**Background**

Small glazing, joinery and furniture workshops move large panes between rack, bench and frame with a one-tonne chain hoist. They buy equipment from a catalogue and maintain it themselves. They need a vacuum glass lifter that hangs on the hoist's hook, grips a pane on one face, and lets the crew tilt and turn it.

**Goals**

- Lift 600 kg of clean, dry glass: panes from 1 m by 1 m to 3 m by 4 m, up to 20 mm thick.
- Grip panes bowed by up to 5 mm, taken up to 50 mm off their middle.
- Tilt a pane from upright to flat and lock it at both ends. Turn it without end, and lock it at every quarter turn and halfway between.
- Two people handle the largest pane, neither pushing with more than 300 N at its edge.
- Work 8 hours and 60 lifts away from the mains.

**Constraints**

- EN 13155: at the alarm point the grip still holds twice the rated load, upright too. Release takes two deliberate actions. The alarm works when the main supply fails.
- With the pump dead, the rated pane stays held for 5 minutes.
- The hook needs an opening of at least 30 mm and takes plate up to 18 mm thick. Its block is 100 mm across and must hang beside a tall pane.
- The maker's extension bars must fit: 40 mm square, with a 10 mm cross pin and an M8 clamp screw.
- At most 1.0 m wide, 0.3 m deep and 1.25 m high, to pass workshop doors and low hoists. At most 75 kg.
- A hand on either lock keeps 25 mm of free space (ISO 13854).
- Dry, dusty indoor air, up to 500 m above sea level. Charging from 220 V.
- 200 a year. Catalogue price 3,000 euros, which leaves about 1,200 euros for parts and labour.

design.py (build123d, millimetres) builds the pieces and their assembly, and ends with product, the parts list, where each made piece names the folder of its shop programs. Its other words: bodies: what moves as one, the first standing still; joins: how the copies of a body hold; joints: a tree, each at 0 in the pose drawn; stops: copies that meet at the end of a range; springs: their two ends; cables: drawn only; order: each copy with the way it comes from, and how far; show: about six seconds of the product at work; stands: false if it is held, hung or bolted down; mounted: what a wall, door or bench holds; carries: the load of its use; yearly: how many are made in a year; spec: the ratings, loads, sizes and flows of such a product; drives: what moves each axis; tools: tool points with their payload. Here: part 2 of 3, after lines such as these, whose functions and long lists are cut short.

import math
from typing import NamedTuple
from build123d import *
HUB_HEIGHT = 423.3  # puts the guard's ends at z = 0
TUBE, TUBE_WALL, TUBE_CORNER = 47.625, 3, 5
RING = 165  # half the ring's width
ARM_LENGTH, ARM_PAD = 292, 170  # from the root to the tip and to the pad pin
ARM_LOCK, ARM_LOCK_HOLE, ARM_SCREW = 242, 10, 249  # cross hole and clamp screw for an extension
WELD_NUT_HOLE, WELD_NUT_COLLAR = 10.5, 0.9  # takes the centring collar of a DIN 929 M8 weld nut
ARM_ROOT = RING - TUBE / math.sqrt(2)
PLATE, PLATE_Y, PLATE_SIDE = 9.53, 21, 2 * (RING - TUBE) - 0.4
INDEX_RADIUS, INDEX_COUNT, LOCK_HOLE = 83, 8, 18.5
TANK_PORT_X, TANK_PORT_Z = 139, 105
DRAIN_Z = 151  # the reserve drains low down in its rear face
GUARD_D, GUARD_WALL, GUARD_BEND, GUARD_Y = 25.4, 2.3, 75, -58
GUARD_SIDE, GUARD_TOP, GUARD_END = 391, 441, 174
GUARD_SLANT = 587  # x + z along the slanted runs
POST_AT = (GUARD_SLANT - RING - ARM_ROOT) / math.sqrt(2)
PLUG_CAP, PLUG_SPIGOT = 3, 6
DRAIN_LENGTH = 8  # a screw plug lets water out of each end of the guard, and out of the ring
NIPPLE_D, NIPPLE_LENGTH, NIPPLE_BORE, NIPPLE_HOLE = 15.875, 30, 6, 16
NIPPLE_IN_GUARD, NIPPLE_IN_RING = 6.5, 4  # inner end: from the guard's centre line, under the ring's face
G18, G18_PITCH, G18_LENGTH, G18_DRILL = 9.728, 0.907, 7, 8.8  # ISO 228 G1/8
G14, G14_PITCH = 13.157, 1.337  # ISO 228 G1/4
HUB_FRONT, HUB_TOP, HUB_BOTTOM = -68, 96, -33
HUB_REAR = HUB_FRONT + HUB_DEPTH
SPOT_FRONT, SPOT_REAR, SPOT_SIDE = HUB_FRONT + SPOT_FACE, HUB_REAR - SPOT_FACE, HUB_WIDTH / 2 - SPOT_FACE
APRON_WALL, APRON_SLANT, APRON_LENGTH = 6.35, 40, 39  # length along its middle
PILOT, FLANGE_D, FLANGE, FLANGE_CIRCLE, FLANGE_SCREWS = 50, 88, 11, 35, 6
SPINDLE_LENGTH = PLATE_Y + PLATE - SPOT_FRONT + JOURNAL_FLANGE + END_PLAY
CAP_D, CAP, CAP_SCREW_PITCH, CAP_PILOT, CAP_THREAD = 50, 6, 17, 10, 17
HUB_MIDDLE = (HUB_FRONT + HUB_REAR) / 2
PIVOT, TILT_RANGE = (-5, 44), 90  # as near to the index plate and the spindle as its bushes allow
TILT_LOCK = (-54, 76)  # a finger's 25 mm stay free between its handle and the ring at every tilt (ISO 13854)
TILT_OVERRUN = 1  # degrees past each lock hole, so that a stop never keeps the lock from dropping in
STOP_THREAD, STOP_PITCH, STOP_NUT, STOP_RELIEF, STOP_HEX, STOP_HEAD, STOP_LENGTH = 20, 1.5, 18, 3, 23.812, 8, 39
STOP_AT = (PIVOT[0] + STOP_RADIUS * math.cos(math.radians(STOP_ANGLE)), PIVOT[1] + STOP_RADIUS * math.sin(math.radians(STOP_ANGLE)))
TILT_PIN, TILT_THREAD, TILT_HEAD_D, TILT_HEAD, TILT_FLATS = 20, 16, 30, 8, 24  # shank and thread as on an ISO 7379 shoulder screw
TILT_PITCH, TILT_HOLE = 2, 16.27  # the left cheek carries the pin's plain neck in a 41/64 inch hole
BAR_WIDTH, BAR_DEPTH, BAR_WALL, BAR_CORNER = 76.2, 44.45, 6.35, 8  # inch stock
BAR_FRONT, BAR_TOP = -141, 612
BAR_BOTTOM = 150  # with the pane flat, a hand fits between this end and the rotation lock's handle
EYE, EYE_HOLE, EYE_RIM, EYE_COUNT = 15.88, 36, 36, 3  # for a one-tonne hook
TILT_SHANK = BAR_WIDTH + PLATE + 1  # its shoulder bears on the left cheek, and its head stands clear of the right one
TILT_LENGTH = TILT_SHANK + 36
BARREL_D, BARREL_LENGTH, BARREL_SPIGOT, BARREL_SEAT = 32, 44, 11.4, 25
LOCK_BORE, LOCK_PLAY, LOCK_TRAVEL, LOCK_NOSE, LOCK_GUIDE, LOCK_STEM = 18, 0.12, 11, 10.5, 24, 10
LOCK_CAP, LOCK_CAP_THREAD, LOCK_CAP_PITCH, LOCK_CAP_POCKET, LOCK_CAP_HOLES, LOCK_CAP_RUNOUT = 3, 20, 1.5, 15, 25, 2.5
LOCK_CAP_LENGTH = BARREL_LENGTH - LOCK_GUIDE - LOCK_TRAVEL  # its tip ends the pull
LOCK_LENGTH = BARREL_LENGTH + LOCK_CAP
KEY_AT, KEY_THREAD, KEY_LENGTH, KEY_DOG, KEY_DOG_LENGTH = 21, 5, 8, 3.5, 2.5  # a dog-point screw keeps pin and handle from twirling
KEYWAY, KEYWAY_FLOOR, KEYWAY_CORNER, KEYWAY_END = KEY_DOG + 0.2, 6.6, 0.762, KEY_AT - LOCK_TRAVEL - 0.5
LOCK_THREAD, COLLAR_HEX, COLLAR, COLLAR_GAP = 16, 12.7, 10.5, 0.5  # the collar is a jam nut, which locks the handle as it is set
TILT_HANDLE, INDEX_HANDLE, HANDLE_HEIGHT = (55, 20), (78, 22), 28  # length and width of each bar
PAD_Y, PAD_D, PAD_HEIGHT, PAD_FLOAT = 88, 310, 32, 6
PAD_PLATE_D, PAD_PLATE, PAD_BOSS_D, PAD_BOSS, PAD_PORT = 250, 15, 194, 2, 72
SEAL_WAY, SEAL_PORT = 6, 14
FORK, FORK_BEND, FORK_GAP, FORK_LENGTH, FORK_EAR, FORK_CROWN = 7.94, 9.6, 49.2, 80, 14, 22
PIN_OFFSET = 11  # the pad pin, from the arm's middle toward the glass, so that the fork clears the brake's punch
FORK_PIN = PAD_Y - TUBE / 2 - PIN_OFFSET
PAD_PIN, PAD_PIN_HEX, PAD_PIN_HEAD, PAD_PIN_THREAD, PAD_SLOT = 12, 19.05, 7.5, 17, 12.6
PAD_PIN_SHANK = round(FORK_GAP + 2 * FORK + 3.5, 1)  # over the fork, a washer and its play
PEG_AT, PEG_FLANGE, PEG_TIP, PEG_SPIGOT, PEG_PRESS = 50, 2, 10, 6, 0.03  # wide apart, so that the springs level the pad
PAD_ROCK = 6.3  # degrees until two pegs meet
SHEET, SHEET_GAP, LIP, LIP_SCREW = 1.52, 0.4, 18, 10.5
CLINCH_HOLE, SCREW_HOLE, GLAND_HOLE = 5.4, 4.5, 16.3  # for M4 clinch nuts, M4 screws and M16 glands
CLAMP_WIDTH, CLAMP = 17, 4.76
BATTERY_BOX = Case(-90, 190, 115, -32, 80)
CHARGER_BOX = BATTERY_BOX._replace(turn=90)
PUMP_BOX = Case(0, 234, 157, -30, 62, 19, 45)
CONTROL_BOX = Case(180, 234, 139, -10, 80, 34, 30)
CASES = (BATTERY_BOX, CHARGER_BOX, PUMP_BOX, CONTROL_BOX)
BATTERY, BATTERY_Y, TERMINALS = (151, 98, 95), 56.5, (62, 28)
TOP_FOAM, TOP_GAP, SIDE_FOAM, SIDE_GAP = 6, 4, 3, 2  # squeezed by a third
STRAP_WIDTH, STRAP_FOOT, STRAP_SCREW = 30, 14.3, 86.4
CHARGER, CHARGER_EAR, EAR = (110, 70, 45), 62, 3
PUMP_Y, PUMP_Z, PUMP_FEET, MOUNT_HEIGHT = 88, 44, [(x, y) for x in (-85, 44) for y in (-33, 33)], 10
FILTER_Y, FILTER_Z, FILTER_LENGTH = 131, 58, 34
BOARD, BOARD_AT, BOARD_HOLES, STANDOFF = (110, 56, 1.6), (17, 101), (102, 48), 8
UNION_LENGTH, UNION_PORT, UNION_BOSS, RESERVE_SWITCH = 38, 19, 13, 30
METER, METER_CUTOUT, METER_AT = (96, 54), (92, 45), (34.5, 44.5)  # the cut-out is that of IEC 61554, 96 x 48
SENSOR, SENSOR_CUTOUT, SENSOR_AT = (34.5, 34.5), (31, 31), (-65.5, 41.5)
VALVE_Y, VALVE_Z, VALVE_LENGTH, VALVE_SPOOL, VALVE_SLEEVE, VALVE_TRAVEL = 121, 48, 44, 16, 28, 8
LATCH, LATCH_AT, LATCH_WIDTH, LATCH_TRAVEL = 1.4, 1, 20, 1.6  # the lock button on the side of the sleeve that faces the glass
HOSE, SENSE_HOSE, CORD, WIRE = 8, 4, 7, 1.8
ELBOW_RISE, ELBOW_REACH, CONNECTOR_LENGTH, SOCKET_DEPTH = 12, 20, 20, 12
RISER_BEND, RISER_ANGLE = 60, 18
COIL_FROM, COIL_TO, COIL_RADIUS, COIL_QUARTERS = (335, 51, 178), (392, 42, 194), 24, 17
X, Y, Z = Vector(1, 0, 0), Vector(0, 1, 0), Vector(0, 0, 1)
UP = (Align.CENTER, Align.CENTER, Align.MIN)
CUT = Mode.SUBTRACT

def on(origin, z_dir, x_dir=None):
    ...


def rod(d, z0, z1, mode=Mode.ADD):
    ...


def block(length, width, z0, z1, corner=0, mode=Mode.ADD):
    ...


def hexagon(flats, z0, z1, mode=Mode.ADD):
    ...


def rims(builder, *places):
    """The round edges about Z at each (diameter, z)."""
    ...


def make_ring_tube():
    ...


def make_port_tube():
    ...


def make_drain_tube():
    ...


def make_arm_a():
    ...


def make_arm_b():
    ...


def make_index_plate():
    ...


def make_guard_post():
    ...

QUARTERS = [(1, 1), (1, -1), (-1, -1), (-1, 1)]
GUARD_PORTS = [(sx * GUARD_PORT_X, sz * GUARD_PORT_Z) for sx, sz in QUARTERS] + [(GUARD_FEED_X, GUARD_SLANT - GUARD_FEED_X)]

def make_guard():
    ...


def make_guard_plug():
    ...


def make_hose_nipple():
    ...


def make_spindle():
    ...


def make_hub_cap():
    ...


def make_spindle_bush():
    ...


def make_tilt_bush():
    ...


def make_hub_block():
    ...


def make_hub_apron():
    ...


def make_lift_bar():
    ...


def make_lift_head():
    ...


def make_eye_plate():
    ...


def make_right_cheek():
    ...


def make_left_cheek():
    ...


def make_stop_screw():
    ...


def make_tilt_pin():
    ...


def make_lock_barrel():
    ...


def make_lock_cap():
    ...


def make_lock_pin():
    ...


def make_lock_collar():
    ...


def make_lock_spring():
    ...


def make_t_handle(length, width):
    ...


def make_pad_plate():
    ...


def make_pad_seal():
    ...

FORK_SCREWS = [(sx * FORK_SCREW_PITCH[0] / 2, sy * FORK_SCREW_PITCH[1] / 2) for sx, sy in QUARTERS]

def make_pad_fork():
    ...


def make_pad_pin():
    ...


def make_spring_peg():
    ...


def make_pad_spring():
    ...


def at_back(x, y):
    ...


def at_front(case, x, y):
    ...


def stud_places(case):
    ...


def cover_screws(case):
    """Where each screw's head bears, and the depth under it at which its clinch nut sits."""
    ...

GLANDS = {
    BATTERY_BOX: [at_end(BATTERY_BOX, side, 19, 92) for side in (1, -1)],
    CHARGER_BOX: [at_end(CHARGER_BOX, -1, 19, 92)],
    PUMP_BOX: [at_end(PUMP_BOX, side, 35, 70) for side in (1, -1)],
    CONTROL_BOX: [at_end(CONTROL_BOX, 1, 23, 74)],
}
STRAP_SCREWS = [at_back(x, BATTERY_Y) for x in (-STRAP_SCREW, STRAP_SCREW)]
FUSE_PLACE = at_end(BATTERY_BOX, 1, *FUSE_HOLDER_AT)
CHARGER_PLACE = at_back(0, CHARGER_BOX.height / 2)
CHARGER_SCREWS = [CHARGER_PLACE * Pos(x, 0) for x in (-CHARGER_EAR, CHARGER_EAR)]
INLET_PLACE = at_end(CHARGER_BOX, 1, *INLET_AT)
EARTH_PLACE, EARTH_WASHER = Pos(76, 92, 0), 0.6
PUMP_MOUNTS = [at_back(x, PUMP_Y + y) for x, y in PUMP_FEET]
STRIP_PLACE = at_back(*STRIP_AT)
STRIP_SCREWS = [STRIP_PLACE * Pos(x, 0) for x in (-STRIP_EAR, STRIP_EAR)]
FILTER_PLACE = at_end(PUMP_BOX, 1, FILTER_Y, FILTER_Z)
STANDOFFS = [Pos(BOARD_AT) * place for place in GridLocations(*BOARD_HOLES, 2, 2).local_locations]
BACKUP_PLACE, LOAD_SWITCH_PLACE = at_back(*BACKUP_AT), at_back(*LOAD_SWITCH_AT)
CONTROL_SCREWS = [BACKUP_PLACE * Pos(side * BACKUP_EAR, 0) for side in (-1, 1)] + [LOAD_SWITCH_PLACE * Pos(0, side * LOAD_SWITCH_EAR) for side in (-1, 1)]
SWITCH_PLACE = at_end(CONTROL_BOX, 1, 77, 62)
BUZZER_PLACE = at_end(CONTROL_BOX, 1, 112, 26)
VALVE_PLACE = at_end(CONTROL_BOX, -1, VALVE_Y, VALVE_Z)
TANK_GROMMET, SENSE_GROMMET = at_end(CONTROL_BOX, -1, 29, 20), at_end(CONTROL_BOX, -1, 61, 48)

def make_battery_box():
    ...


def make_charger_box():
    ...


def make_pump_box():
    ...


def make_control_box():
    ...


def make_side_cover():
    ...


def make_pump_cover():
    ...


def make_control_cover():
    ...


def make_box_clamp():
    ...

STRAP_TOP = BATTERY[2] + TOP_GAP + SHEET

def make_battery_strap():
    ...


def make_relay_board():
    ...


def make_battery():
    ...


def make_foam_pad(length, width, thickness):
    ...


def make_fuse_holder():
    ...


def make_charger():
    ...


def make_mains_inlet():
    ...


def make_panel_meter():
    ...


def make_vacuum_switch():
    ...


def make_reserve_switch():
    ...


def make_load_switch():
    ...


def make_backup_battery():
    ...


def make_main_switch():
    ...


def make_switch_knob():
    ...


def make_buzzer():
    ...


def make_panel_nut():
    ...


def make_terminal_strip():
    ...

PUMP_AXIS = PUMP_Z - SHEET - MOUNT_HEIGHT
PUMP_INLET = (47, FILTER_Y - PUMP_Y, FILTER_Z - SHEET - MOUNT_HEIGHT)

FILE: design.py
def make_pump():
    with BuildPart() as pump:
        with Locations((-20.5, 0, 0)):
            Box(147, 82, EAR, align=UP)
        with Locations((7, 0, 0)):
            Box(56, 56, PUMP_AXIS + 28, align=UP)  # crank case
        with Locations(on((0, 0, PUMP_AXIS), X)):
            rod(52, -100, 0)  # motor
        with Locations((7, 41, PUMP_AXIS)):
            Box(56, 26, 58)  # diaphragm head
        with Locations(on((7, 54, PUMP_AXIS), Y)), PolarLocations(22, 6):
            rod(7, 0, 2.5)
        with Locations(on(PUMP_INLET, X)):
            rod(HOSE + 2, -12, 0)
        with Locations(on((35, PUMP_INLET[1] + 3, PUMP_AXIS - 14), X)):
            rod(11, 0, 22)  # silencer
        with Locations(*PUMP_FEET):
            rod(SCREW_HOLE, 0, EAR, CUT)
    return pump.part


def make_rubber_mount():
    with BuildPart() as mount:
        rod(15, 0, MOUNT_HEIGHT)
        rod(4, -6, 0)
        rod(4, MOUNT_HEIGHT - 6.5, MOUNT_HEIGHT, CUT)
    return mount.part


def make_filter_head():
    with BuildPart() as head:
        block(26, 28, 0, FILTER_LENGTH, 3)
        rod(G14, -10, 0)
        with Locations(on((0, 0, FILTER_LENGTH / 2), -X)):
            rod(31, 12, 22)
            rod(24, 10, 22, CUT)
            rod(5, 0, 10, CUT)
        rod(6, -10, FILTER_LENGTH / 2 + 2, CUT)
        rod(G18, FILTER_LENGTH - 9, FILTER_LENGTH, CUT)
        with Locations(on((0, 0, FILTER_LENGTH - 8), -X)):
            rod(4, 0, 11, CUT)
    return head.part


def make_filter_bowl():
    with BuildPart() as bowl:
        rod(24, 10, 56)
        fillet(rims(bowl, (24, 56)), 9)
        rod(20, 10, 48, CUT)
    return bowl.part


def make_filter_element():
    with BuildPart() as element:
        rod(12, 10, 36)
        rod(7, 10, 33, CUT)
    return element.part


def make_check_valve():
    with BuildPart() as valve:
        hexagon(17, 0, 14)
        rod(15, 14, 40)
        rod(G14, 0, 11, CUT)
        rod(6, 0, 40, CUT)
    return valve.part


def make_valve_body():
    with BuildPart() as valve:
        rod(G14, -10, 0)
        hexagon(19, 0, 3)
        rod(VALVE_SPOOL, 3 + LATCH_AT + LATCH + 0.2, VALVE_LENGTH)
        rod(VALVE_SPOOL, 3, 3 + LATCH_AT - 0.1)
        rod(VALVE_SPOOL + 0.1 - 2 * LATCH_TRAVEL, 3, 10)  # the groove that the latch stands in
        hexagon(19, 3 + VALVE_SLEEVE + VALVE_TRAVEL, VALVE_LENGTH)
        rod(7, -10, 19.5, CUT)  # to the tank
        rod(7, 22.5, VALVE_LENGTH, CUT)  # to the pads
        rod(G18, VALVE_LENGTH - 9, VALVE_LENGTH, CUT)
        with Locations(*[on((0, 0, z), way) for z in (17, 25) for way in (X, Y)]):
            rod(3.5, -VALVE_SPOOL, VALVE_SPOOL, CUT)
        with Locations((0, 0, 32)), GridLocations(1, VALVE_SPOOL + 2, 1, 2):
            Box(6, 5, 12, align=UP, mode=CUT)  # vents
    return valve.part


def make_valve_sleeve():
    with BuildPart() as sleeve:
        rod(25, 0, VALVE_SLEEVE)
        rod(27, 0, 7)
        rod(27, VALVE_SLEEVE - 7, VALVE_SLEEVE)
        rod(VALVE_SPOOL + 0.05, 0, VALVE_SLEEVE, CUT)
        rod(21, 12, VALVE_SLEEVE - 4, CUT)
        chamfer(rims(sleeve, (27, 0), (27, VALVE_SLEEVE)), 0.8)
        block(30, LATCH_WIDTH + 0.2, LATCH_AT - 0.05, LATCH_AT + LATCH + 0.05, mode=CUT)
    return sleeve.part


def make_valve_latch():
    """Its spring holds the edge of its hole in the spool's groove; the sleeve slides only while the button is held in."""
    reach = 27 / 2 + LATCH_TRAVEL
    with BuildPart() as latch:
        with BuildSketch(Plane.XY.offset(LATCH_AT)):
            Rectangle(reach, 12, align=(Align.MAX, Align.CENTER))
            with Locations((-LATCH_TRAVEL, 0)):
                Circle(LATCH_WIDTH / 2)
                Circle(VALVE_SPOOL / 2 + 0.1, mode=CUT)
        extrude(amount=LATCH)
        with Locations((-reach - 1, 0, LATCH_AT)):
            Box(2, 12, 16, align=UP)
    return latch.part


def make_valve_union():
    with BuildPart() as union:
        hexagon(17, 0, 12)
        block(15, 15, 12, UNION_LENGTH - SOCKET_DEPTH, 2)
        rod(14, 12, UNION_LENGTH)
        with Locations(on((0, 0, UNION_PORT), Y)):
            rod(13.5, 0, UNION_BOSS)
            rod(G18, UNION_BOSS - 8, UNION_BOSS, CUT)
            rod(5, 0, UNION_BOSS, CUT)
        rod(G14, 0, 11, CUT)
        rod(HOSE, 0, UNION_LENGTH, CUT)
    return union.part


def make_pad_screen():
    with BuildPart() as screen:
        rod(G18, -6, 0)
        rod(SEAL_PORT - 1.5, 0, 3.5)
        rod(6, -6, 1, CUT)
        with Locations((0, 0, 3.5)):
            Box(SEAL_PORT, 1.5, 2.4, mode=CUT)
    return screen.part


def make_elbow():
    with BuildPart() as elbow:
        rod(G18, -G18_LENGTH, 0)
        hexagon(14, 0, 5)
        block(13, 13, 5, ELBOW_RISE + 6.5, 2)
        with Locations(on((0, 0, ELBOW_RISE), X)):
            rod(12.8, 0, ELBOW_REACH)
            rod(HOSE, ELBOW_REACH - SOCKET_DEPTH, ELBOW_REACH, CUT)
            rod(6, -3, ELBOW_REACH, CUT)
        rod(5.8, -G18_LENGTH, ELBOW_RISE, CUT)
    return elbow.part


def make_connector():
    with BuildPart() as connector:
        rod(G18, -G18_LENGTH, 0)
        hexagon(14, 0, 8)
        rod(13, 8, CONNECTOR_LENGTH)
        rod(HOSE, CONNECTOR_LENGTH - SOCKET_DEPTH, CONNECTOR_LENGTH, CUT)
        rod(6, -G18_LENGTH, CONNECTOR_LENGTH, CUT)
    return connector.part


def make_tee():
    with BuildPart() as tee:
        rod(12.8, -ELBOW_REACH, ELBOW_REACH)
        block(14, 14, -7, 7, 2)
        with Locations(on((0, 0, 0), X)):
            rod(10, 0, ELBOW_REACH - 2)
            rod(SENSE_HOSE, 0, ELBOW_REACH, CUT)
        rod(6, -ELBOW_REACH, ELBOW_REACH, CUT)
        with Locations(Location(), Rot(180, 0, 0)):
            rod(HOSE, ELBOW_REACH - SOCKET_DEPTH, ELBOW_REACH, CUT)
    return tee.part


RISER_FOOT, RISER_TIP = SOCKET_DEPTH + 4, SOCKET_DEPTH + 10
RISER_END = Pos(RISER_BEND, 0, RISER_FOOT) * Rot(0, RISER_ANGLE, 0) * Pos(-RISER_BEND, 0, RISER_TIP)


def make_riser_hose():
    with BuildPart() as hose:
        with BuildLine(Plane.XZ) as path:
            Line((0, 0), (0, RISER_FOOT))
            bend = JernArc((0, RISER_FOOT), (0, 1), RISER_BEND, -RISER_ANGLE)
            Line(bend @ 1, RISER_END.position)
        with BuildSketch():
            Circle(HOSE / 2)
            Circle(HOSE / 2 - 1, mode=CUT)
        sweep(path=path.wire())
    return hose.part


def make_grommet(bore):
    with BuildPart() as grommet:
        rod(bore + 4, -SHEET, 0)
        rod(bore + 7, 0, 2)
        rod(bore + 5, -SHEET - 2, -SHEET)
        rod(bore + 0.2, -SHEET - 2, 2, CUT)
    return grommet.part


def make_hose_clip():
    with BuildPart() as clip:
        block(14, 16, 0, 2, 2)
        with Locations(on((0, 0, HOSE / 2 + 3), Y)):
            rod(HOSE + 3.5, -4, 4)
            rod(HOSE + 0.4, -4, 4, CUT)
    return clip.part


# ---------------------------------------------------------------- standard parts


def make_cap_screw(d, length):
    head, key = {6: (10, 5), 8: (13, 6)}[d]
    with BuildPart() as screw:
        rod(head, 0, d)
        chamfer(rims(screw, (head, d)), d / 12)
        rod(d, -length, 0)
        hexagon(key, 0.45 * d, d, CUT)
    return screw.part


def make_key_screw():
    with BuildPart() as screw:
        rod(KEY_DOG, 0, KEY_DOG_LENGTH)
        rod(KEY_THREAD, KEY_DOG_LENGTH, KEY_LENGTH)
        hexagon(2.5, KEY_LENGTH - 3, KEY_LENGTH, CUT)
    return screw.part


def make_drain_plug():
    with BuildPart() as plug:
        rod(G18, -DRAIN_LENGTH, 0)
        hexagon(5, -4, 0, CUT)
    return plug.part


def make_pan_screw(d, length):
    head, height = {3: (5.6, 2.4), 4: (8, 3.1)}[d]
    with BuildPart() as screw:
        rod(head, 0, height)
        fillet(rims(screw, (head, height)), height / 2)
        rod(d, -length, 0)
        with Locations(Pos(0, 0, height), Pos(0, 0, height) * Rot(0, 0, 90)):
            Box(d, d / 5, height, mode=CUT)
    return screw.part


def make_nut(d, flats, height, insert=0):
    with BuildPart() as nut:
        hexagon(flats, 0, height)
        if insert:
            with Locations((0, 0, height)):
                Cone(0.47 * flats, 0.4 * flats, insert, align=UP)
        rod(d, 0, height + insert, CUT)
    return nut.part


def make_weld_nut():
    with BuildPart() as nut:
        hexagon(14, 0, 6.5)
        rod(WELD_NUT_HOLE - 0.1, -WELD_NUT_COLLAR, 0)
        rod(8, -WELD_NUT_COLLAR, 6.5, CUT)
    return nut.part


def make_washer(bore, outside, thickness):
    with BuildPart() as washer:
        rod(outside, 0, thickness)
        rod(bore, 0, thickness, CUT)
    return washer.part


def make_clinch_nut():
    with BuildPart() as nut:
        rod(7.9, 0, 2)
        rod(CLINCH_HOLE, -0.9, 0)
        rod(4, -0.9, 2, CUT)
    return nut.part


def make_stud(d, length, flange=0):
    with BuildPart() as stud:
        rod(d, 0, length)
        if flange:
            rod(flange, 0, 0.8)
    return stud.part


def make_gland():
    with BuildPart() as gland:
        rod(16, -8, 0)
        hexagon(19, 0, 3.5)
        rod(15.2, 0, 5.5)
        hexagon(18.4, 5.5, 19)
        with Locations((0, 0, 19)):
            Cone(9.2, 7.6, 6, align=UP)
        rod(CORD + 0.2, -8, 25, CUT)
    return gland.part


def make_grease_nipple():
    with BuildPart() as nipple:
        rod(10, -5.5, 0)
        hexagon(11, 0, 3)
        rod(4.5, 0, 7)
        with Locations((0, 0, 8)):
            Sphere(3.25)
    return nipple.part


# ---------------------------------------------------------------- places


def at(x, y, z):
    return Vector(x, y, HUB_HEIGHT + z)


def box_place(case):
    return Pos(at(0, 0, 0)) * Rot(0, case.turn, 0) * on((0, case.back, RING), -Y, X)


def within(case, places):
    return [box_place(case) * place for place in places]


FLIP = Rot(180, 0, 0)
BEHIND_SHEET = Pos(0, 0, -SHEET) * FLIP
RING_TUBES = [Pos(at(0, 0, 0)) * Rot(0, turn, 0) * on((TUBE / 2 - RING, TUBE / 2, RING - TUBE / 2), -Y, X) for turn in (0, 270, 90, 180)]
ARMS = [on(at(sx * RING, TUBE / 2, sz * ARM_ROOT), Y, (sx, 0, sz)) for sx, sz in QUARTERS]
ARM_FRONTS = [arm * Pos(0, 0, -TUBE / 2) * FLIP for arm in ARMS]
POSTS = [arm * Pos(POST_AT, 0, 0) * on((0, 0, 0), -Y, Z) for arm in ARM_FRONTS]
WELD_NUTS = [arm * Pos(ARM_SCREW, 0, 0) for arm in ARM_FRONTS]
PLUGS = [on(at(side * GUARD_END, GUARD_Y, GUARD_END - GUARD_SLANT), (-side, 0, -1)) for side in (1, -1)]
GUARD_NIPPLES = [on(at(x, GUARD_Y + NIPPLE_IN_GUARD + NIPPLE_LENGTH, z), Y, X) for x, z in GUARD_PORTS]
TANK_NIPPLES = [on(at(TANK_PORT_X, TUBE - NIPPLE_IN_RING + NIPPLE_LENGTH, side * TANK_PORT_Z), Y, side * Z) for side in (1, -1)]
DRAIN_NIPPLE = on(at(0, TUBE - NIPPLE_IN_RING + NIPPLE_LENGTH, -DRAIN_Z), Y, X)
DRAINS = [plug * Pos(0, 0, PLUG_CAP) for plug in PLUGS] + [DRAIN_NIPPLE]
CLIP_X, CLIP_Y = RING - 11, TUBE + HOSE / 2 + 3
CLIPS = [on(at(CLIP_X, TUBE, z), Y, X) for z in (55, -55)]

SPINDLE = on(at(0, PLATE_Y + PLATE, 0), -Y, X)
FLANGE_PLACES = [SPINDLE * place * Pos(0, 0, -FLANGE) * FLIP for place in PolarLocations(FLANGE_CIRCLE, FLANGE_SCREWS, 30).local_locations]
CAP_PLACE = SPINDLE * Pos(0, 0, SPINDLE_LENGTH)
CAP_PLACES = [CAP_PLACE * Pos(0, 0, CAP) * place for place in GridLocations(CAP_SCREW_PITCH, CAP_SCREW_PITCH, 2, 2).local_locations]
SPINDLE_BUSHES = [on(at(0, SPOT_FRONT, 0), -Y), on(at(0, SPOT_REAR, 0), Y)]
TILT_BUSHES = [on(at(side * SPOT_SIDE, *PIVOT), side * X) for side in (1, -1)]
CHEEK_OUTSIDE = BAR_WIDTH / 2 + PLATE
TILT_WASHER, STOP_PLACE = (on(at(-CHEEK_OUTSIDE, *place), -X) for place in (PIVOT, STOP_AT))
BARRELS = [on(at(CHEEK_OUTSIDE - BARREL_SPIGOT, *TILT_LOCK), X, Y), on(at(0, HUB_REAR - APRON_WALL + BARREL_SPIGOT, -INDEX_RADIUS), -Y, -Z)]
KEYS = [barrel * on((KEYWAY_FLOOR + 0.7, 0, KEY_AT), X) for barrel in BARRELS]
HANDLES = [barrel * Pos(0, 0, LOCK_LENGTH + COLLAR + COLLAR_GAP) for barrel in BARRELS]

PAD_AXES = [arm * Pos(ARM_PAD, 0, PIN_OFFSET) * Rot(0, 0, 0 if sx == sz else 180) for arm, (sx, sz) in zip(ARMS, QUARTERS)]
PADS = [axis * Pos(0, 0, FORK_PIN) for axis in PAD_AXES]
FORKS = [pad * FLIP for pad in PADS]
PAD_ELBOWS = [on((pad * Pos(0, PAD_PORT)).position, -Y, -sz * Z) for pad, (_, sz) in zip(PADS, QUARTERS)]
ARM_PEGS = [axis * Pos(x, 0, TUBE / 2 - PIN_OFFSET) for axis in PAD_AXES for x in (-PEG_AT, PEG_AT)]
FORK_PEGS = [fork * Pos(x, 0, FORK) for fork in FORKS for x in (-PEG_AT, PEG_AT)]
FORK_SCREW_PLACES = [fork * Pos(x, y, FORK) for fork in FORKS for x, y in FORK_SCREWS]
PAD_PINS = [axis * on((0, -FORK_GAP / 2 - FORK - 3, 0), -Y, X) for axis in PAD_AXES]
PAD_PIN_ENDS = [pin * Pos(0, 0, -PAD_PIN_SHANK) * FLIP for pin in PAD_PINS]

STUDS = [place for case in CASES for place in within(case, stud_places(case))]
COVER_SCREWS = [(box_place(case) * place, depth) for case in CASES for place, depth in cover_screws(case)]
GLAND_PLACES = [place for case in CASES for place in within(case, GLANDS[case])]
BATTERY_PLACE = box_place(BATTERY_BOX) * at_back(0, BATTERY_Y)
TOP_PAD = BATTERY_PLACE * Pos(0, 0, STRAP_TOP - SHEET) * FLIP
SIDE_PADS = [
    BATTERY_PLACE * on(way * (size / 2 + SIDE_GAP) + Z * (STRAP_TOP - LIP + 6), -way, Z)
    for way, size in ((X, BATTERY[0]), (-X, BATTERY[0]), (Y, BATTERY[1]), (-Y, BATTERY[1]))
]
FUSE = box_place(BATTERY_BOX) * FUSE_PLACE
STRAP_PLACES = within(BATTERY_BOX, STRAP_SCREWS)
EAR_PLACES = within(CHARGER_BOX, CHARGER_SCREWS) + within(PUMP_BOX, STRIP_SCREWS)
CONTROL_PLACES = within(CONTROL_BOX, CONTROL_SCREWS)
MOUNT_PLACES = within(PUMP_BOX, PUMP_MOUNTS)
PUMP = box_place(PUMP_BOX) * at_back(0, PUMP_Y) * Pos(0, 0, MOUNT_HEIGHT)
EARTH = box_place(CHARGER_BOX) * EARTH_PLACE
FILTER = box_place(PUMP_BOX) * FILTER_PLACE
FILTER_BOWL = FILTER * on((0, 0, FILTER_LENGTH / 2), -X)
FILTER_ELBOW = on((FILTER * Pos(0, 0, FILTER_LENGTH)).position, X, (0, 1, -2))
BOARD_PLACE = box_place(CONTROL_BOX) * Pos(*BOARD_AT, STANDOFF)
STANDOFF_PLACES = within(CONTROL_BOX, STANDOFFS)
METER_PLACE, SENSOR_PLACE = within(CONTROL_BOX, [at_front(CONTROL_BOX, *METER_AT), at_front(CONTROL_BOX, *SENSOR_AT)])
SWITCH, BUZZER, VALVE = within(CONTROL_BOX, [SWITCH_PLACE, BUZZER_PLACE, VALVE_PLACE])
UNION = VALVE * BEHIND_SHEET
RESERVE_PLACE = UNION * on((0, UNION_BOSS, UNION_PORT), Y, X)
VALVE_ELBOW = on((VALVE * Pos(0, 0, VALVE_LENGTH)).position, X, Z)
RISER = on((VALVE_ELBOW * Pos(ELBOW_REACH - SOCKET_DEPTH, 0, ELBOW_RISE)).position, Z, -X)
TEE = RISER * RISER_END * Pos(0, 0, ELBOW_REACH - SOCKET_DEPTH)

if __name__ == "__main__":
    ring_tube, arm_a, arm_b, post, plug, nipple = make_ring_tube(), make_arm_a(), make_arm_b(), make_guard_post(), make_guard_plug(), make_hose_nipple()
    spindle_bush, tilt_bush, side_cover = make_spindle_bush(), make_tilt_bush(), make_side_cover()
    barrel, lock_pin, collar, lock_spring, key = make_lock_barrel(), make_lock_pin(), make_lock_collar(), make_lock_spring(), make_key_screw()
    pad_plate, seal, fork, pad_pin, peg, pad_spring = make_pad_plate(), make_pad_seal(), make_pad_fork(), make_pad_pin(), make_spring_peg(), make_pad_spring()
    elbow, connector, gland, clip, mount = make_elbow(), make_connector(), make_gland(), make_hose_clip(), make_rubber_mount()
    m3x6, m4x8 = make_pan_screw(3, 6), make_pan_screw(4, 8)
    m6x16, m8x16, m8x20 = make_cap_screw(6, 16), make_cap_screw(8, 16), make_cap_screw(8, 20)
    weld_nut, gland_nut, panel_nut, clinch_nut = make_weld_nut(), make_nut(16, 20, 5), make_panel_nut(), make_clinch_nut()
    m4_nut, m6_nut, m10_nut = make_nut(4, 7, 3.2), make_nut(6, 10, 5.2, 1.8), make_nut(10, 16, 8.4, 3)
    m10_washer, m12_washer = make_washer(10.5, 20, 2), make_washer(13, 24, 2.5)
    weld_stud, standoff = make_stud(6, 16, 7.5), make_washer(3, 4.2, STANDOFF)
    lock_cap, clamp, side_pad = make_lock_cap(), make_box_clamp(), make_foam_pad(12, 24, SIDE_FOAM)
    drain_plug, screen = make_drain_plug(), make_pad_screen()

    assembly = Compound(
        children=[
            on(at(0, BAR_FRONT + BAR_DEPTH / 2, BAR_BOTTOM), -X, Z) * make_lift_bar(),  # Lift bar-1
            on(at(0, BAR_FRONT + BAR_DEPTH / 2, BAR_TOP - BAR_DEPTH / 2), X, Y) * make_lift_head(),  # Lift head-1
            on(at(-EYE / 2, 0, BAR_TOP), X, Y) * make_eye_plate(),  # Eye plate-1
            on(at(BAR_WIDTH / 2, 0, 0), X, Y) * make_right_cheek(),  # Right cheek-1
            on(at(-CHEEK_OUTSIDE, 0, 0), X, Y) * make_left_cheek(),  # Left cheek-1
            on(at(TILT_SHANK - BAR_WIDTH / 2, *PIVOT), X, Z) * make_tilt_pin(),  # Tilt pin-1
            TILT_WASHER * make_washer(17, 30, 3),  # Tilt washer-1
            TILT_WASHER * Pos(0, 0, 3) * make_nut(TILT_THREAD, 24, 14.8, 4.8),  # Tilt nut-1
            STOP_PLACE * make_nut(STOP_THREAD, 30, STOP_NUT),  # Stop nut-1
            STOP_PLACE * Pos(0, 0, STOP_NUT) * make_stop_screw(),  # Stop screw-1
            *[place * barrel for place in BARRELS],  # Lock barrel
            *[place * lock_pin for place in BARRELS],  # Lock pin
            *[place * key for place in KEYS],  # Lock key
            *[place * Pos(0, 0, LOCK_GUIDE) * lock_spring for place in BARRELS],  # Lock spring
            *[place * Pos(0, 0, BARREL_LENGTH) * lock_cap for place in BARRELS],  # Lock cap
            *[place * Pos(0, 0, LOCK_LENGTH) * collar for place in BARRELS],  # Lock collar
            HANDLES[0] * make_t_handle(*TILT_HANDLE),  # Lock handle-1
            HANDLES[1] * make_t_handle(*INDEX_HANDLE),  # Index handle-1
            Pos(at(0, 0, 0)) * make_hub_block(),  # Hub block-1
            on(at(0, HUB_MIDDLE, HUB_BOTTOM), X, -Z) * make_hub_apron(),  # Hub apron-1
            *[place * spindle_bush for place in SPINDLE_BUSHES],  # Spindle bush
            *[place * tilt_bush for place in TILT_BUSHES],  # Tilt bush
            SPINDLE * make_index_plate(),  # Index plate-1
            SPINDLE * make_spindle(),  # Spindle-1
            SPINDLE * Pos(0, 0, -FLANGE) * FLIP * make_grease_nipple(),  # Grease nipple-1
            *[place * m8x20 for place in FLANGE_PLACES],  # Flange screw
            CAP_PLACE * make_hub_cap(),  # Hub cap-1
            *[place * m8x20 for place in CAP_PLACES],  # Cap screw
            *[place * ring_tube for place in RING_TUBES[:2]],  # Ring tube
            RING_TUBES[2] * make_port_tube(),  # Port tube-1
            RING_TUBES[3] * make_drain_tube(),  # Drain tube-1
            *[place * arm_a for place in ARMS[0::2]],  # Arm A
            *[place * arm_b for place in ARMS[1::2]],  # Arm B
            *[place * weld_nut for place in WELD_NUTS],  # Weld nut
            *[place * Pos(0, 0, 6.5) * m8x16 for place in WELD_NUTS],  # Extension screw
            *[place * post for place in POSTS],  # Guard post
            on(at(0, GUARD_Y, 0), -Y, X) * make_guard(),  # Guard-1
            *[place * plug for place in PLUGS],  # Guard plug

            *[place * nipple for place in GUARD_NIPPLES + TANK_NIPPLES + [DRAIN_NIPPLE]],  # Hose nipple
            *[place * drain_plug for place in DRAINS],  # Drain plug
            *[place * connector for place in GUARD_NIPPLES],  # Hose connector
            *[place * elbow for place in PAD_ELBOWS + TANK_NIPPLES + [FILTER_ELBOW, VALVE_ELBOW]],  # Hose elbow
            *[place * clip for place in CLIPS],  # Hose clip
            *[place * pad_plate for place in PADS],  # Pad plate
            *[place * seal for place in PADS],  # Pad seal
            *[place * Pos(0, PAD_PORT, PAD_PLATE) * screen for place in PADS],  # Pad screen
            *[place * fork for place in FORKS],  # Pad fork
            *[place * m6x16 for place in FORK_SCREW_PLACES],  # Fork screw
            *[place * peg for place in FORK_PEGS + ARM_PEGS],  # Spring peg
            *[place * Pos(0, 0, PEG_FLANGE) * pad_spring for place in ARM_PEGS],  # Pad spring
            *[place * pad_pin for place in PAD_PINS],  # Pad pin
            *[place * FLIP * m12_washer for place in PAD_PINS],  # Pad pin washer
            *[place * m10_washer for place in PAD_PIN_ENDS],  # Pad nut washer
            *[place * Pos(0, 0, 2) * m10_nut for place in PAD_PIN_ENDS],  # Pad nut
            *[place * weld_stud for place in STUDS],  # Box stud
            *[place * Pos(0, 0, SHEET) * clamp for place in STUDS],  # Box clamp
            *[place * Pos(0, 0, SHEET + CLAMP) * m6_nut for place in STUDS],  # Box nut
            box_place(BATTERY_BOX) * make_battery_box(),  # Battery box-1
            box_place(CHARGER_BOX) * make_charger_box(),  # Charger box-1
            box_place(PUMP_BOX) * make_pump_box(),  # Pump box-1
            box_place(CONTROL_BOX) * make_control_box(),  # Control box-1
            *[box_place(case) * side_cover for case in (BATTERY_BOX, CHARGER_BOX)],  # Side cover
            box_place(PUMP_BOX) * make_pump_cover(),  # Pump cover-1
            box_place(CONTROL_BOX) * make_control_cover(),  # Control cover-1
            *[place * m4x8 for place, _ in COVER_SCREWS],  # Cover screw
            *[place * Pos(0, 0, -depth) * FLIP * clinch_nut for place, depth in COVER_SCREWS],  # Cover nut
            *[place * gland for place in GLAND_PLACES],  # Gland
            *[place * BEHIND_SHEET * gland_nut for place in GLAND_PLACES],  # Gland nut
            BATTERY_PLACE * make_battery(),  # Battery-1
            BATTERY_PLACE * make_battery_strap(),  # Battery strap-1
            TOP_PAD * make_foam_pad(100, STRAP_WIDTH, TOP_FOAM),  # Battery pad-1
            *[place * side_pad for place in SIDE_PADS],  # Battery side pad
            FUSE * BEHIND_SHEET * make_fuse_holder(),  # Battery fuse-1
            FUSE * m4x8,  # Fuse screw-1
            *[place * Pos(0, 0, SHEET) * clinch_nut for place in STRAP_PLACES],  # Strap nut
            *[place * BEHIND_SHEET * m4x8 for place in STRAP_PLACES],  # Strap screw
            box_place(CHARGER_BOX) * CHARGER_PLACE * make_charger(),  # Charger-1
            box_place(CHARGER_BOX) * INLET_PLACE * make_mains_inlet(),  # Mains inlet-1
            EARTH * make_stud(4, 12),  # Earth stud-1
            EARTH * Pos(0, 0, SHEET) * make_washer(4.3, 8, EARTH_WASHER),  # Earth washer-1
            *[EARTH * Pos(0, 0, SHEET + EARTH_WASHER + z) * m4_nut for z in (0, 3.2)],  # Earth nut
            box_place(PUMP_BOX) * STRIP_PLACE * make_terminal_strip(),  # Terminal strip-1
            *[place * Pos(0, 0, EAR) * m4x8 for place in EAR_PLACES + CONTROL_PLACES],  # Unit screw
            *[place * BEHIND_SHEET * clinch_nut for place in EAR_PLACES + MOUNT_PLACES + CONTROL_PLACES],  # Unit nut
            *[place * mount for place in MOUNT_PLACES],  # Pump mount
            PUMP * make_pump(),  # Vacuum pump-1
            *[place * Pos(0, 0, MOUNT_HEIGHT + EAR) * m4x8 for place in MOUNT_PLACES],  # Pump screw
            FILTER * make_filter_head(),  # Filter head-1
            FILTER_BOWL * make_filter_bowl(),  # Filter bowl-1
            FILTER_BOWL * make_filter_element(),  # Filter element-1
            FILTER * BEHIND_SHEET * make_check_valve(),  # Check valve-1
            *[place * standoff for place in STANDOFF_PLACES],  # Board standoff
            BOARD_PLACE * make_relay_board(),  # Relay board-1
            *[place * Pos(0, 0, STANDOFF + BOARD[2]) * m3x6 for place in STANDOFF_PLACES],  # Board screw
            box_place(CONTROL_BOX) * BACKUP_PLACE * make_backup_battery(),  # Backup battery-1
            box_place(CONTROL_BOX) * LOAD_SWITCH_PLACE * make_load_switch(),  # Load switch-1
            METER_PLACE * make_panel_meter(),  # Panel meter-1
            SENSOR_PLACE * make_vacuum_switch(),  # Vacuum switch-1
            SWITCH * make_main_switch(),  # Main switch-1
            SWITCH * Rot(0, 0, 180) * make_switch_knob(),  # Switch knob-1
            BUZZER * make_buzzer(),  # Alarm buzzer-1
            *[place * BEHIND_SHEET * panel_nut for place in (SWITCH, BUZZER)],  # Panel nut
            VALVE * make_valve_body(),  # Valve body-1
            VALVE * Pos(0, 0, 3) * make_valve_sleeve(),  # Valve sleeve-1
            VALVE * Pos(0, 0, 3) * make_valve_latch(),  # Valve latch-1
            UNION * make_valve_union(),  # Valve union-1
            RESERVE_PLACE * make_reserve_switch(),  # Reserve switch-1
            RISER * make_riser_hose(),  # Riser hose-1
            TEE * make_tee(),  # Hose tee-1
            box_place(CONTROL_BOX) * TANK_GROMMET * make_grommet(HOSE),  # Tank grommet-1
            box_place(CONTROL_BOX) * SENSE_GROMMET * make_grommet(SENSE_HOSE),  # Sense grommet-1
        ]
    )


# ---------------------------------------------------------------- product

YELLOW, ZINC, NICKEL = "#e5a312 paint", "zinc steel", "chrome"  # the fittings are nickel plated
S235, S355, DC01, ALLOY, FREE_CUTTING = "mild steel S235", "structural steel S355", "steel DC01", "alloy steel 42CrMo4", "free-cutting steel 11SMnPb30"


def made(material, finish, *names):
    return {name: {"folder": name.lower().replace(" ", "_"), "material": material, "finish": finish} for name in names}


def standard(designation, *names, **more):
    return {name: {"bought": designation, **more} for name in names}


def unit(description, finish, material, grams, *threads):
    return {"bought": description, "finish": finish, "material": material, "grams": grams, "threads": list(threads)}


def thread(male, d, pitch, z0, z1, x=0, y=0):
    return {"male": male, "d": d, "pitch": pitch, "from": [x, y, z0], "to": [x, y, z1]}


def g18_port(face):
    return thread(False, G18, G18_PITCH, face, face - 9)


FILTER_UNIT = "vacuum filter G1/4, 40 micron, with clear bowl"
VALVE_UNIT = "3/2 hand slide valve G1/4 for vacuum, with sprung lock button"
SWITCH_UNIT = "rotary main switch 22 mm, 12 V 16 A"
G18_TAIL, G14_TAIL = thread(True, G18, G18_PITCH, 0, -G18_LENGTH), thread(True, G14, G14_PITCH, 0, -10)
HANDLE_STUD = thread(True, 6, 1, 0, -25)
UNION_THREADS = [thread(False, G14, G14_PITCH, 0, 11), {**g18_port(0), "from": [0, UNION_BOSS, UNION_PORT], "to": [0, UNION_BOSS - 8, UNION_PORT]}]
MOUNT_THREADS = [thread(True, 4, 0.7, 0, -6), thread(False, 4, 0.7, MOUNT_HEIGHT, MOUNT_HEIGHT - 6.5)]

PIECES = {
    **made(S355, YELLOW, "Ring tube", "Port tube", "Drain tube", "Arm A", "Arm B"),
    **made(S235, YELLOW, "Guard post", "Guard", "Guard plug", "Hose nipple"),
    **made(S355, YELLOW, "Lift bar", "Lift head", "Eye plate", "Right cheek", "Left cheek", "Hub block", "Hub apron", "Index plate"),
    **made(S355, YELLOW, "Lock barrel", "Lock cap"),
    **made(S355, ZINC, "Box clamp"),
    **made(DC01, YELLOW, "Battery box", "Charger box", "Pump box", "Control box", "Side cover", "Pump cover", "Control cover", "Battery strap"),
    **made(ALLOY, "blackened steel", "Spindle", "Lock pin"),  # phosphated, and greased in their bores
    **made(ALLOY, ZINC, "Tilt pin", "Stop screw"),
    **made("steel C45", ZINC, "Hub cap", "Pad pin"),
    **made(FREE_CUTTING, ZINC, "Lock collar", "Spring peg"),
    **made("phosphor bronze", "bronze", "Spindle bush", "Tilt bush"),
    **made("spring steel", ZINC, "Lock spring", "Pad spring"),
    **made("aluminium 6061-T6", "aluminium", "Pad plate"),
    **made("rubber NBR", "black rubber", "Pad seal"),
    **made(S235, ZINC, "Pad fork"),
    **made("FR4", "green plastic", "Relay board"),
    # Socket screws are of class 8.8. All but the extension screws go in with thread locker, as do the stop screw and the locks' caps and keys.
    **standard("ISO4762 M8x20", "Flange screw", "Cap screw", finish=ZINC),
    **standard("ISO4762 M8x16", "Extension screw", finish=ZINC),
    **standard("ISO4762 M6x16", "Fork screw", finish=ZINC),
    **standard("ISO7045 M4x8", "Cover screw", "Strap screw", "Fuse screw", "Unit screw", "Pump screw", finish=ZINC),
    **standard("ISO7045 M3x6", "Board screw"),
    # The tilt nut is tightened to 60 N m and the pad nuts to 10 N m, no more: they bear on their pins' narrow shoulders.
    **standard("ISO7040 M16", "Tilt nut"),
    **standard("ISO7040 M10", "Pad nut"),
    **standard("ISO7040 M6", "Box nut"),
    **standard("ISO4032 M4", "Earth nut"),
    **standard("ISO7089 M16", "Tilt washer"),
    **standard("ISO7089 M12", "Pad pin washer"),
    **standard("ISO7089 M10", "Pad nut washer"),
    **standard("CLINCH M4", "Cover nut", "Strap nut", "Unit nut"),
    **standard("STANDOFF M3x8", "Board standoff"),
    **standard("STUD M4x12", "Earth stud"),
    **standard("GLAND M16", "Gland", finish="black plastic"),
    "Earth washer": unit("serrated lock washer DIN 6798 A 4.3", ZINC, "spring steel", 0.2),
    "Gland nut": unit("gland lock nut M16x1.5", "black plastic", "PA6", 1, thread(False, 16, 1.5, 0, 5)),
    "Panel nut": unit("panel nut M22x1", "black plastic", "PA6", 2, thread(False, 22, 1, 0, 6)),
    "Weld nut": unit("weld nut DIN 929 M8", YELLOW, S235, 6, thread(False, 8, 1.25, -WELD_NUT_COLLAR, 6.5)),
    "Stop nut": unit("unplated nut ISO 8673 M20x1.5", YELLOW, S235, 64, thread(False, STOP_THREAD, STOP_PITCH, 0, STOP_NUT)),
    "Box stud": unit("weld stud ISO 13918 PT M6x16", "steel", S235, 3, thread(True, 6, 1, 1, 16)),
    "Grease nipple": unit("grease nipple DIN 71412 A M10x1", ZINC, S235, 6, thread(True, 10, 1, 0, -5.5)),
    "Lock handle": unit("T-handle 55 mm with steel stud M6x25", "black plastic", "PA6-GF30", 26, HANDLE_STUD),
    "Index handle": unit("T-handle 78 mm with steel stud M6x25", "black plastic", "PA6-GF30", 35, HANDLE_STUD),
    "Lock key": unit("dog-point set screw ISO 4028 M5x8", ZINC, ALLOY, 0.8, thread(True, KEY_THREAD, 0.8, KEY_DOG_LENGTH, KEY_LENGTH)),
    "Drain plug": unit("socket pipe plug DIN 906 G1/8", "brass", "brass CW617N", 4, thread(True, G18, G18_PITCH, 0, -DRAIN_LENGTH)),
    "Pad screen": unit("screw-in sintered filter G1/8, 80 micron", "bronze", "sintered bronze", 5, thread(True, G18, G18_PITCH, 0, -6)),
    "Hose connector": unit("push-in connector G1/8 for 8 mm hose", NICKEL, "brass CW617N", 15, G18_TAIL),
    "Hose elbow": unit("push-in swivel elbow G1/8 for 8 mm hose", NICKEL, "brass CW617N", 24, G18_TAIL),
    "Hose tee": unit("push-in reducing tee 8-4-8", NICKEL, "brass CW617N", 28),
    "Valve union": unit("push-in tee for 8 mm hose, female G1/4 with G1/8 branch", NICKEL, "brass CW617N", 42, *UNION_THREADS),
    "Riser hose": {**unit("polyurethane hose 8 x 6", "#1546b4 plastic", "TPU", 2), "flexible": True},
    "Hose clip": unit("self-adhesive hose clip 8 mm", "white plastic", "PA6", 1),
    "Tank grommet": unit("rubber grommet 8 x 12", "black rubber", "rubber EPDM", 1),
    "Sense grommet": unit("rubber grommet 4 x 8", "black rubber", "rubber EPDM", 1),
    "Valve body": unit(VALVE_UNIT, NICKEL, "brass CW617N", 60, G14_TAIL, g18_port(VALVE_LENGTH)),
    "Valve sleeve": unit(VALVE_UNIT, "#1268c4 paint", "aluminium 6061-T6", 20),
    "Valve latch": unit(VALVE_UNIT, "stainless steel", "stainless steel 304", 5),
    "Check valve": unit("vacuum check valve G1/4, opening at 1 kPa, with push-in end for 8 mm hose", "brass", "brass CW617N", 45, thread(False, G14, G14_PITCH, 0, 11)),
    "Filter head": unit(FILTER_UNIT, "#c9bfa5 paint", "aluminium A380", 65, G14_TAIL, g18_port(FILTER_LENGTH)),
    "Filter bowl": unit(FILTER_UNIT, "clear", "PC", 9),
    "Filter element": unit(FILTER_UNIT, "white plastic", "HDPE", 2),
    "Vacuum pump": unit("diaphragm vacuum pump 12 V 48 W, 28 L/min, -90 kPa", "grey paint", "aluminium A380", 1200),
    "Pump mount": unit("rubber mount 15 x 10, M4 male and female", "black rubber", "rubber NR", 5, *MOUNT_THREADS),
    "Battery": unit("sealed lead-acid battery 12 V 12 Ah", "dark grey plastic", "ABS", 3600),
    "Battery pad": unit("self-adhesive foam pad 100 x 30 x 6", "black rubber", "foam", 3),
    "Battery side pad": unit("self-adhesive foam pad 24 x 12 x 3", "black rubber", "foam", 0.2),
    "Battery fuse": unit("screw-mounted holder with mini blade fuse 10 A, 32 V", "black plastic", "PA6-GF30 V0", 12, thread(False, 4, 0.7, 0, 8)),
    "Charger": unit("enclosed lead-acid charger, 220 V to 12 V 3 A, class II", "black plastic", "PC-ABS V0", 400),
    "Mains inlet": unit("snap-in mains inlet IEC 60320 C14 with 2 A fuse, 250 V", "black plastic", "PA6-GF30 V0", 20),
    "Terminal strip": unit("barrier terminal strip, 4 poles, 15 A", "black plastic", "PA6-GF30 V0", 25),
    "Panel meter": unit("snap-in two-row LED panel voltmeter 12 V 0.6 W, with a low-voltage contact", "dark grey plastic", "ABS V0", 130),
    "Vacuum switch": unit("snap-in digital vacuum switch 12 V 0.5 W, NPN output with window mode", "#d9d2c0 plastic", "PBT-GF30", 45),
    "Reserve switch": unit("adjustable diaphragm vacuum switch G1/8, opening contact 24 V 2 A", "brass", "brass CW617N", 55, G18_TAIL),
    "Load switch": unit("in-line diaphragm vacuum switch for 4 mm hose, closing contact 24 V 2 A", "black plastic", "PBT-GF30", 25),
    "Backup battery": unit("battery holder with 8 alkaline AAA cells, 12 V", "black plastic", "ABS", 110),
    "Main switch": unit(SWITCH_UNIT, "#c01820 plastic", "PA6-GF30 V0", 30, thread(True, 22, 1, 0, -14)),
    "Switch knob": unit(SWITCH_UNIT, "#c01820 plastic", "PA6-GF30 V0", 6),
    "Alarm buzzer": unit("flashing buzzer 22 mm, 12 V 0.3 W", "#c01820 plastic", "PC", 20, thread(True, 22, 1, 0, -14)),
}

# Threads that are cut in made pieces
PIECES["Tilt pin"]["threads"] = [thread(True, TILT_THREAD, TILT_PITCH, -TILT_SHANK - PLATE, -TILT_LENGTH)]
PIECES["Stop screw"]["threads"] = [thread(True, STOP_THREAD, STOP_PITCH, -STOP_RELIEF, 2 - STOP_NUT)]
PIECES["Lock cap"]["threads"] = [thread(True, LOCK_CAP_THREAD, LOCK_CAP_PITCH, -LOCK_CAP_RUNOUT, -LOCK_CAP_LENGTH)]
PIECES["Lock barrel"]["threads"] = [thread(False, LOCK_CAP_THREAD, LOCK_CAP_PITCH, BARREL_LENGTH - LOCK_CAP_RUNOUT, BARREL_LENGTH - LOCK_CAP_LENGTH - 2.5)]
PIECES["Pad pin"]["threads"] = [thread(True, 10, 1.5, -PAD_PIN_SHANK - 2, -PAD_PIN_SHANK - PAD_PIN_THREAD)]


def copies(name, *numbers):
    return [f"{name}-{n}" for n in numbers]


def each(name, count):
    return copies(name, *range(1, count + 1))


def every(count, *names):
    return [copy for name in names for copy in each(name, count)]


def pairs(kind, firsts, seconds):
    seconds = [seconds] * len(firsts) if isinstance(seconds, str) else seconds
    return [[a, b, kind] for a, b in zip(firsts, seconds)]


def spot(place, *point):
    return (place * Pos(*point)).position


def normal(place):
    return place.z_axis.direction


RING_NAMES = ["Ring tube-1", "Port tube-1", "Drain tube-1", "Ring tube-2"]  # top, right, bottom, left
ARM_NAMES = ["Arm A-1", "Arm B-1", "Arm A-2", "Arm B-2"]
BOX_NAMES = ["Battery box-1", "Charger box-1", "Pump box-1", "Control box-1"]
COVER_NAMES = ["Side cover-1", "Side cover-2", "Pump cover-1", "Control cover-1"]
PAD_BODIES = ["upper right pad", "lower right pad", "lower left pad", "upper left pad"]
LOCK_BODIES = ["tilt plunger", "rotation plunger"]
HANDLE_NAMES = ["Lock handle-1", "Index handle-1"]
COVER_CASES = [k for k, case in enumerate(CASES) for _ in cover_screws(case)]
NUT_HOSTS = [(COVER_NAMES if depth > 2 * SHEET else BOX_NAMES)[k] for k, (_, depth) in zip(COVER_CASES, COVER_SCREWS)]
GLAND_CASES = [k for k, case in enumerate(CASES) for _ in GLANDS[case]]


def plunger(n):
    return [f"Lock pin-{n}", f"Lock collar-{n}", HANDLE_NAMES[n - 1]]


def pad(n):
    screws, pegs = copies("Fork screw", *range(4 * n - 3, 4 * n + 1)), copies("Spring peg", 2 * n - 1, 2 * n)
    return [f"Pad plate-{n}", f"Pad seal-{n}", f"Pad fork-{n}", f"Hose elbow-{n}", *screws, *pegs, f"Pad screen-{n}"]


BODIES = {
    "lift bar": [
        *every(1, "Lift bar", "Lift head", "Eye plate", "Right cheek", "Left cheek", "Tilt pin", "Tilt washer", "Tilt nut"),
        *every(1, "Stop nut", "Stop screw", "Lock barrel", "Lock key", "Lock cap", "Lock spring"),
    ],
    "hub": ["Hub block-1", "Hub apron-1", "Lock barrel-2", "Lock key-2", "Lock cap-2", "Lock spring-2", *every(2, "Spindle bush", "Tilt bush")],
    "frame": [
        *RING_NAMES, *ARM_NAMES, *BOX_NAMES, *COVER_NAMES,
        *every(1, "Index plate", "Spindle", "Grease nipple", "Hub cap", "Guard", "Battery", "Battery strap", "Battery pad", "Battery fuse", "Fuse screw"),
        *every(1, "Charger", "Mains inlet", "Earth stud", "Earth washer", "Terminal strip", "Relay board", "Panel meter", "Main switch", "Alarm buzzer"),
        *every(1, "Vacuum pump", "Filter head", "Filter bowl", "Filter element", "Check valve", "Vacuum switch", "Reserve switch", "Load switch", "Backup battery"),
        *every(1, "Valve body", "Valve union", "Riser hose", "Hose tee", "Tank grommet", "Sense grommet"),
        *every(2, "Guard plug", "Hose clip", "Strap nut", "Strap screw", "Earth nut", "Panel nut"),
        *every(4, "Cap screw", "Weld nut", "Extension screw", "Guard post", "Pad pin", "Pad pin washer", "Pad nut washer", "Pad nut"),
        *every(4, "Battery side pad", "Pump mount", "Pump screw", "Board standoff", "Board screw"),
        *every(8, "Pad spring", "Box stud", "Box clamp", "Box nut", "Unit screw", "Hose nipple"),
        *every(len(COVER_SCREWS), "Cover screw", "Cover nut"),
        *every(len(GLAND_PLACES), "Gland", "Gland nut"),
        *each("Flange screw", FLANGE_SCREWS), *each("Unit nut", 12), *each("Drain plug", len(DRAINS)), *each("Hose connector", 5),
        *copies("Hose elbow", 5, 6, 7, 8), *copies("Spring peg", *range(9, 17)),
    ],
    **{body: plunger(n) for n, body in enumerate(LOCK_BODIES, 1)},
    **{body: pad(n) for n, body in enumerate(PAD_BODIES, 1)},
    "valve sleeve": ["Valve sleeve-1"],
    "valve latch": ["Valve latch-1"],
    "switch knob": ["Switch knob-1"],
}

JOINS = [
    # MIG welds; those of the ring and the guard are tight against vacuum, and both are flushed with rust inhibitor after their leak test
    *pairs("weld", ["Lift head-1", "Right cheek-1", "Left cheek-1"], "Lift bar-1"),
    *pairs("weld", ["Eye plate-1", "Lock barrel-1", "Hub apron-1", "Lock barrel-2"], ["Lift head-1", "Right cheek-1", "Hub block-1", "Hub apron-1"]),
    *pairs("weld", RING_NAMES, RING_NAMES[1:] + RING_NAMES[:1]),
    *pairs("weld", RING_NAMES, "Index plate-1"),
    *pairs("weld", ARM_NAMES, ["Port tube-1", "Port tube-1", "Ring tube-2", "Ring tube-2"]),
    *pairs("weld", ARM_NAMES, ["Ring tube-1", "Drain tube-1", "Drain tube-1", "Ring tube-1"]),
    *pairs("weld", each("Guard post", 4), ARM_NAMES),
    *pairs("weld", each("Guard post", 4) + each("Guard plug", 2) + each("Hose nipple", 5), "Guard-1"),
    *pairs("weld", copies("Hose nipple", 6, 7, 8), ["Port tube-1", "Port tube-1", "Drain tube-1"]),
    # weld nuts and weld studs
    ["Stop nut-1", "Left cheek-1", "weld"],
    *pairs("weld", each("Weld nut", 4), ARM_NAMES),
    *pairs("weld", each("Box stud", 8), [RING_NAMES[k] for k in (3, 3, 1, 1, 0, 0, 2, 2)]),
    *pairs("press", each("Spindle bush", 2) + each("Tilt bush", 2), "Hub block-1"),
    *pairs("press", each("Spring peg", 16), [host for host in each("Pad fork", 4) + ARM_NAMES for _ in range(2)]),
    *pairs("overmould", each("Pad seal", 4), each("Pad plate", 4)),  # the plate is blasted and primed with a bonding agent first
    # self-clinching nuts, stud and standoffs
    *pairs("press", each("Cover nut", len(NUT_HOSTS)), NUT_HOSTS),
    *pairs("press", each("Strap nut", 2), "Battery strap-1"),
    *pairs("press", ["Earth stud-1", "Unit nut-1", "Unit nut-2"], "Charger box-1"),
    *pairs("press", copies("Unit nut", *range(3, 9)), "Pump box-1"),
    *pairs("press", each("Board standoff", 4) + copies("Unit nut", *range(9, 13)), "Control box-1"),
    *pairs("snap", ["Panel meter-1", "Vacuum switch-1", "Mains inlet-1"], ["Control cover-1", "Control cover-1", "Charger box-1"]),
    *pairs("glue", ["Battery pad-1", *each("Battery side pad", 4)], "Battery strap-1"),
    *pairs("glue", each("Hose clip", 2), "Port tube-1"),
    *pairs("press", ["Tank grommet-1", "Sense grommet-1"], "Control box-1"),  # their lips hold them in the sheet
    *pairs("press", ["Hose elbow-8", "Hose tee-1"], "Riser hose-1"),  # the fittings' collets grip the hose
]


def joint(name, kind, carrier, body, place, axis, **more):
    return {"name": name, "type": kind, "on": carrier, "moves": body, "at": place, "axis": axis, **more}


PAD_RANGE = {"slide": [0, PAD_FLOAT], "turn": [-PAD_ROCK, PAD_ROCK]}
TILT_ENDS = [-TILT_OVERRUN, TILT_RANGE + TILT_OVERRUN]
JOINTS = [
    joint("tilt", "hinge", "lift bar", "hub", at(0, *PIVOT), -X, range=TILT_ENDS, after={"tilt lock": LOCK_TRAVEL}, holds_by=["Lock pin-1", "Hub block-1"]),
    joint("rotation", "hinge", "hub", "frame", at(0, HUB_MIDDLE, 0), Y, after={"rotation lock": LOCK_TRAVEL}, holds_by=["Lock pin-2", "Index plate-1"]),
    joint("tilt lock", "slide", "lift bar", LOCK_BODIES[0], BARRELS[0].position, X, range=[0, LOCK_TRAVEL]),
    joint("rotation lock", "slide", "hub", LOCK_BODIES[1], BARRELS[1].position, -Y, range=[0, LOCK_TRAVEL]),
    *[
        joint(f"pad {n}", "turn-slide", "frame", body, axis.position, -Y, about=axis.y_axis.direction, range=PAD_RANGE)
        for n, (body, axis) in enumerate(zip(PAD_BODIES, PAD_AXES), 1)
    ],
    # as drawn, the valve joins pads and reserve and is locked, and the switch is on; release takes two actions at once (EN 13155)
    joint("release lock", "slide", "valve sleeve", "valve latch", VALVE.position, -Y, range=[0, LATCH_TRAVEL], holds_by=["Valve latch-1", "Valve sleeve-1"]),
    joint(
        "release", "slide", "frame", "valve sleeve", VALVE.position, X, range=[0, VALVE_TRAVEL],
        after={"release lock": LATCH_TRAVEL}, holds_by=["Valve sleeve-1", "Valve body-1"],
    ),
    joint("power", "hinge", "frame", "switch knob", SWITCH.position, X, range=[0, 90], holds_by=["Switch knob-1", "Main switch-1"]),
]

STOPS = [
    *[{"joint": "tilt", "at": angle, "between": ["Stop screw-1", "Hub block-1"]} for angle in TILT_ENDS],
    *[
        {"joint": lock, "at": travel, "between": [f"{piece}-{n}", f"Lock cap-{n}"]}
        for n, lock in ((1, "tilt lock"), (2, "rotation lock"))
        for travel, piece in ((0, "Lock collar"), (LOCK_TRAVEL, "Lock pin"))
    ],
]

SPRINGS = [
    *[
        {"copy": f"Lock spring-{k + 1}", "from": [host, spot(barrel, 0, 0, BARREL_LENGTH)], "to": [LOCK_BODIES[k], spot(barrel, 0, 0, LOCK_GUIDE)]}
        for k, (host, barrel) in enumerate(zip(("lift bar", "hub"), BARRELS))
    ],
    *[
        {"copy": f"Pad spring-{k + 1}", "from": ["frame", spot(on_arm, 0, 0, PEG_FLANGE)], "to": [PAD_BODIES[k // 2], spot(on_fork, 0, 0, PEG_FLANGE)]}
        for k, (on_arm, on_fork) in enumerate(zip(ARM_PEGS, FORK_PEGS))
    ],
]


def run(d, finish, *corners, bend=None):
    """A hose or cable on the frame, straight between its corners and bent round them."""
    corners = [Vector(c) for c in corners]
    ways = [(b - a).normalized() for a, b in zip(corners, corners[1:])]
    through = [["frame", corners[0], ways[0]]]
    for corner, before, after in zip(corners[1:], ways, ways[1:]):
        setback = (bend or 3.2 * d) * math.tan(math.radians(before.get_angle(after) / 2))
        through += [["frame", corner - before * setback, before], ["frame", corner + after * setback, after]]
    return {"d": d, "finish": finish, "through": through + [["frame", corners[-1], ways[-1]]]}


def coiled_hose(k):
    """From the elbow on a pad to its connector on the guard."""
    sx, sz = QUARTERS[k]
    start, end = mouth(PAD_ELBOWS[k]), spot(GUARD_NIPPLES[k], 0, 0, CONNECTOR_LENGTH)
    first, last = at(sx * COIL_FROM[0], COIL_FROM[1], sz * COIL_FROM[2]), at(sx * COIL_TO[0], COIL_TO[1], sz * COIL_TO[2])
    rise = (last - first) / COIL_QUARTERS
    inward = rise.cross(Y).normalized() * -sx * sz
    rear = rise.cross(inward).normalized() * sx * sz
    through = [[PAD_BODIES[k], start, -sz * Z]]
    for quarter in range(1, COIL_QUARTERS + 1):
        arm, way = ((rear, inward, -rear, -inward)[n % 4] * COIL_RADIUS for n in (quarter, quarter + 1))
        through.append(["frame", first + rise * quarter + arm, (way * math.pi / 2 + rise).normalized()])
    return {"d": HOSE, "finish": BLACK, "through": through + [["frame", end, -Y]]}


def inside(case, *corners):
    return [spot(box_place(case), *corner) for corner in corners]


def wires(case, corners, *cores, d=WIRE):
    """Wires that run side by side in a box. A core is its colour and its shifts at the first two corners, along the way, and at the last two."""
    shift = lambda k, core: Vector(core[1 if k < 2 else 3 if k >= len(corners) - 2 else 2])
    return [run(d, core[0], *inside(case, *(Vector(c) + shift(k, core) for k, c in enumerate(corners)))) for core in cores]
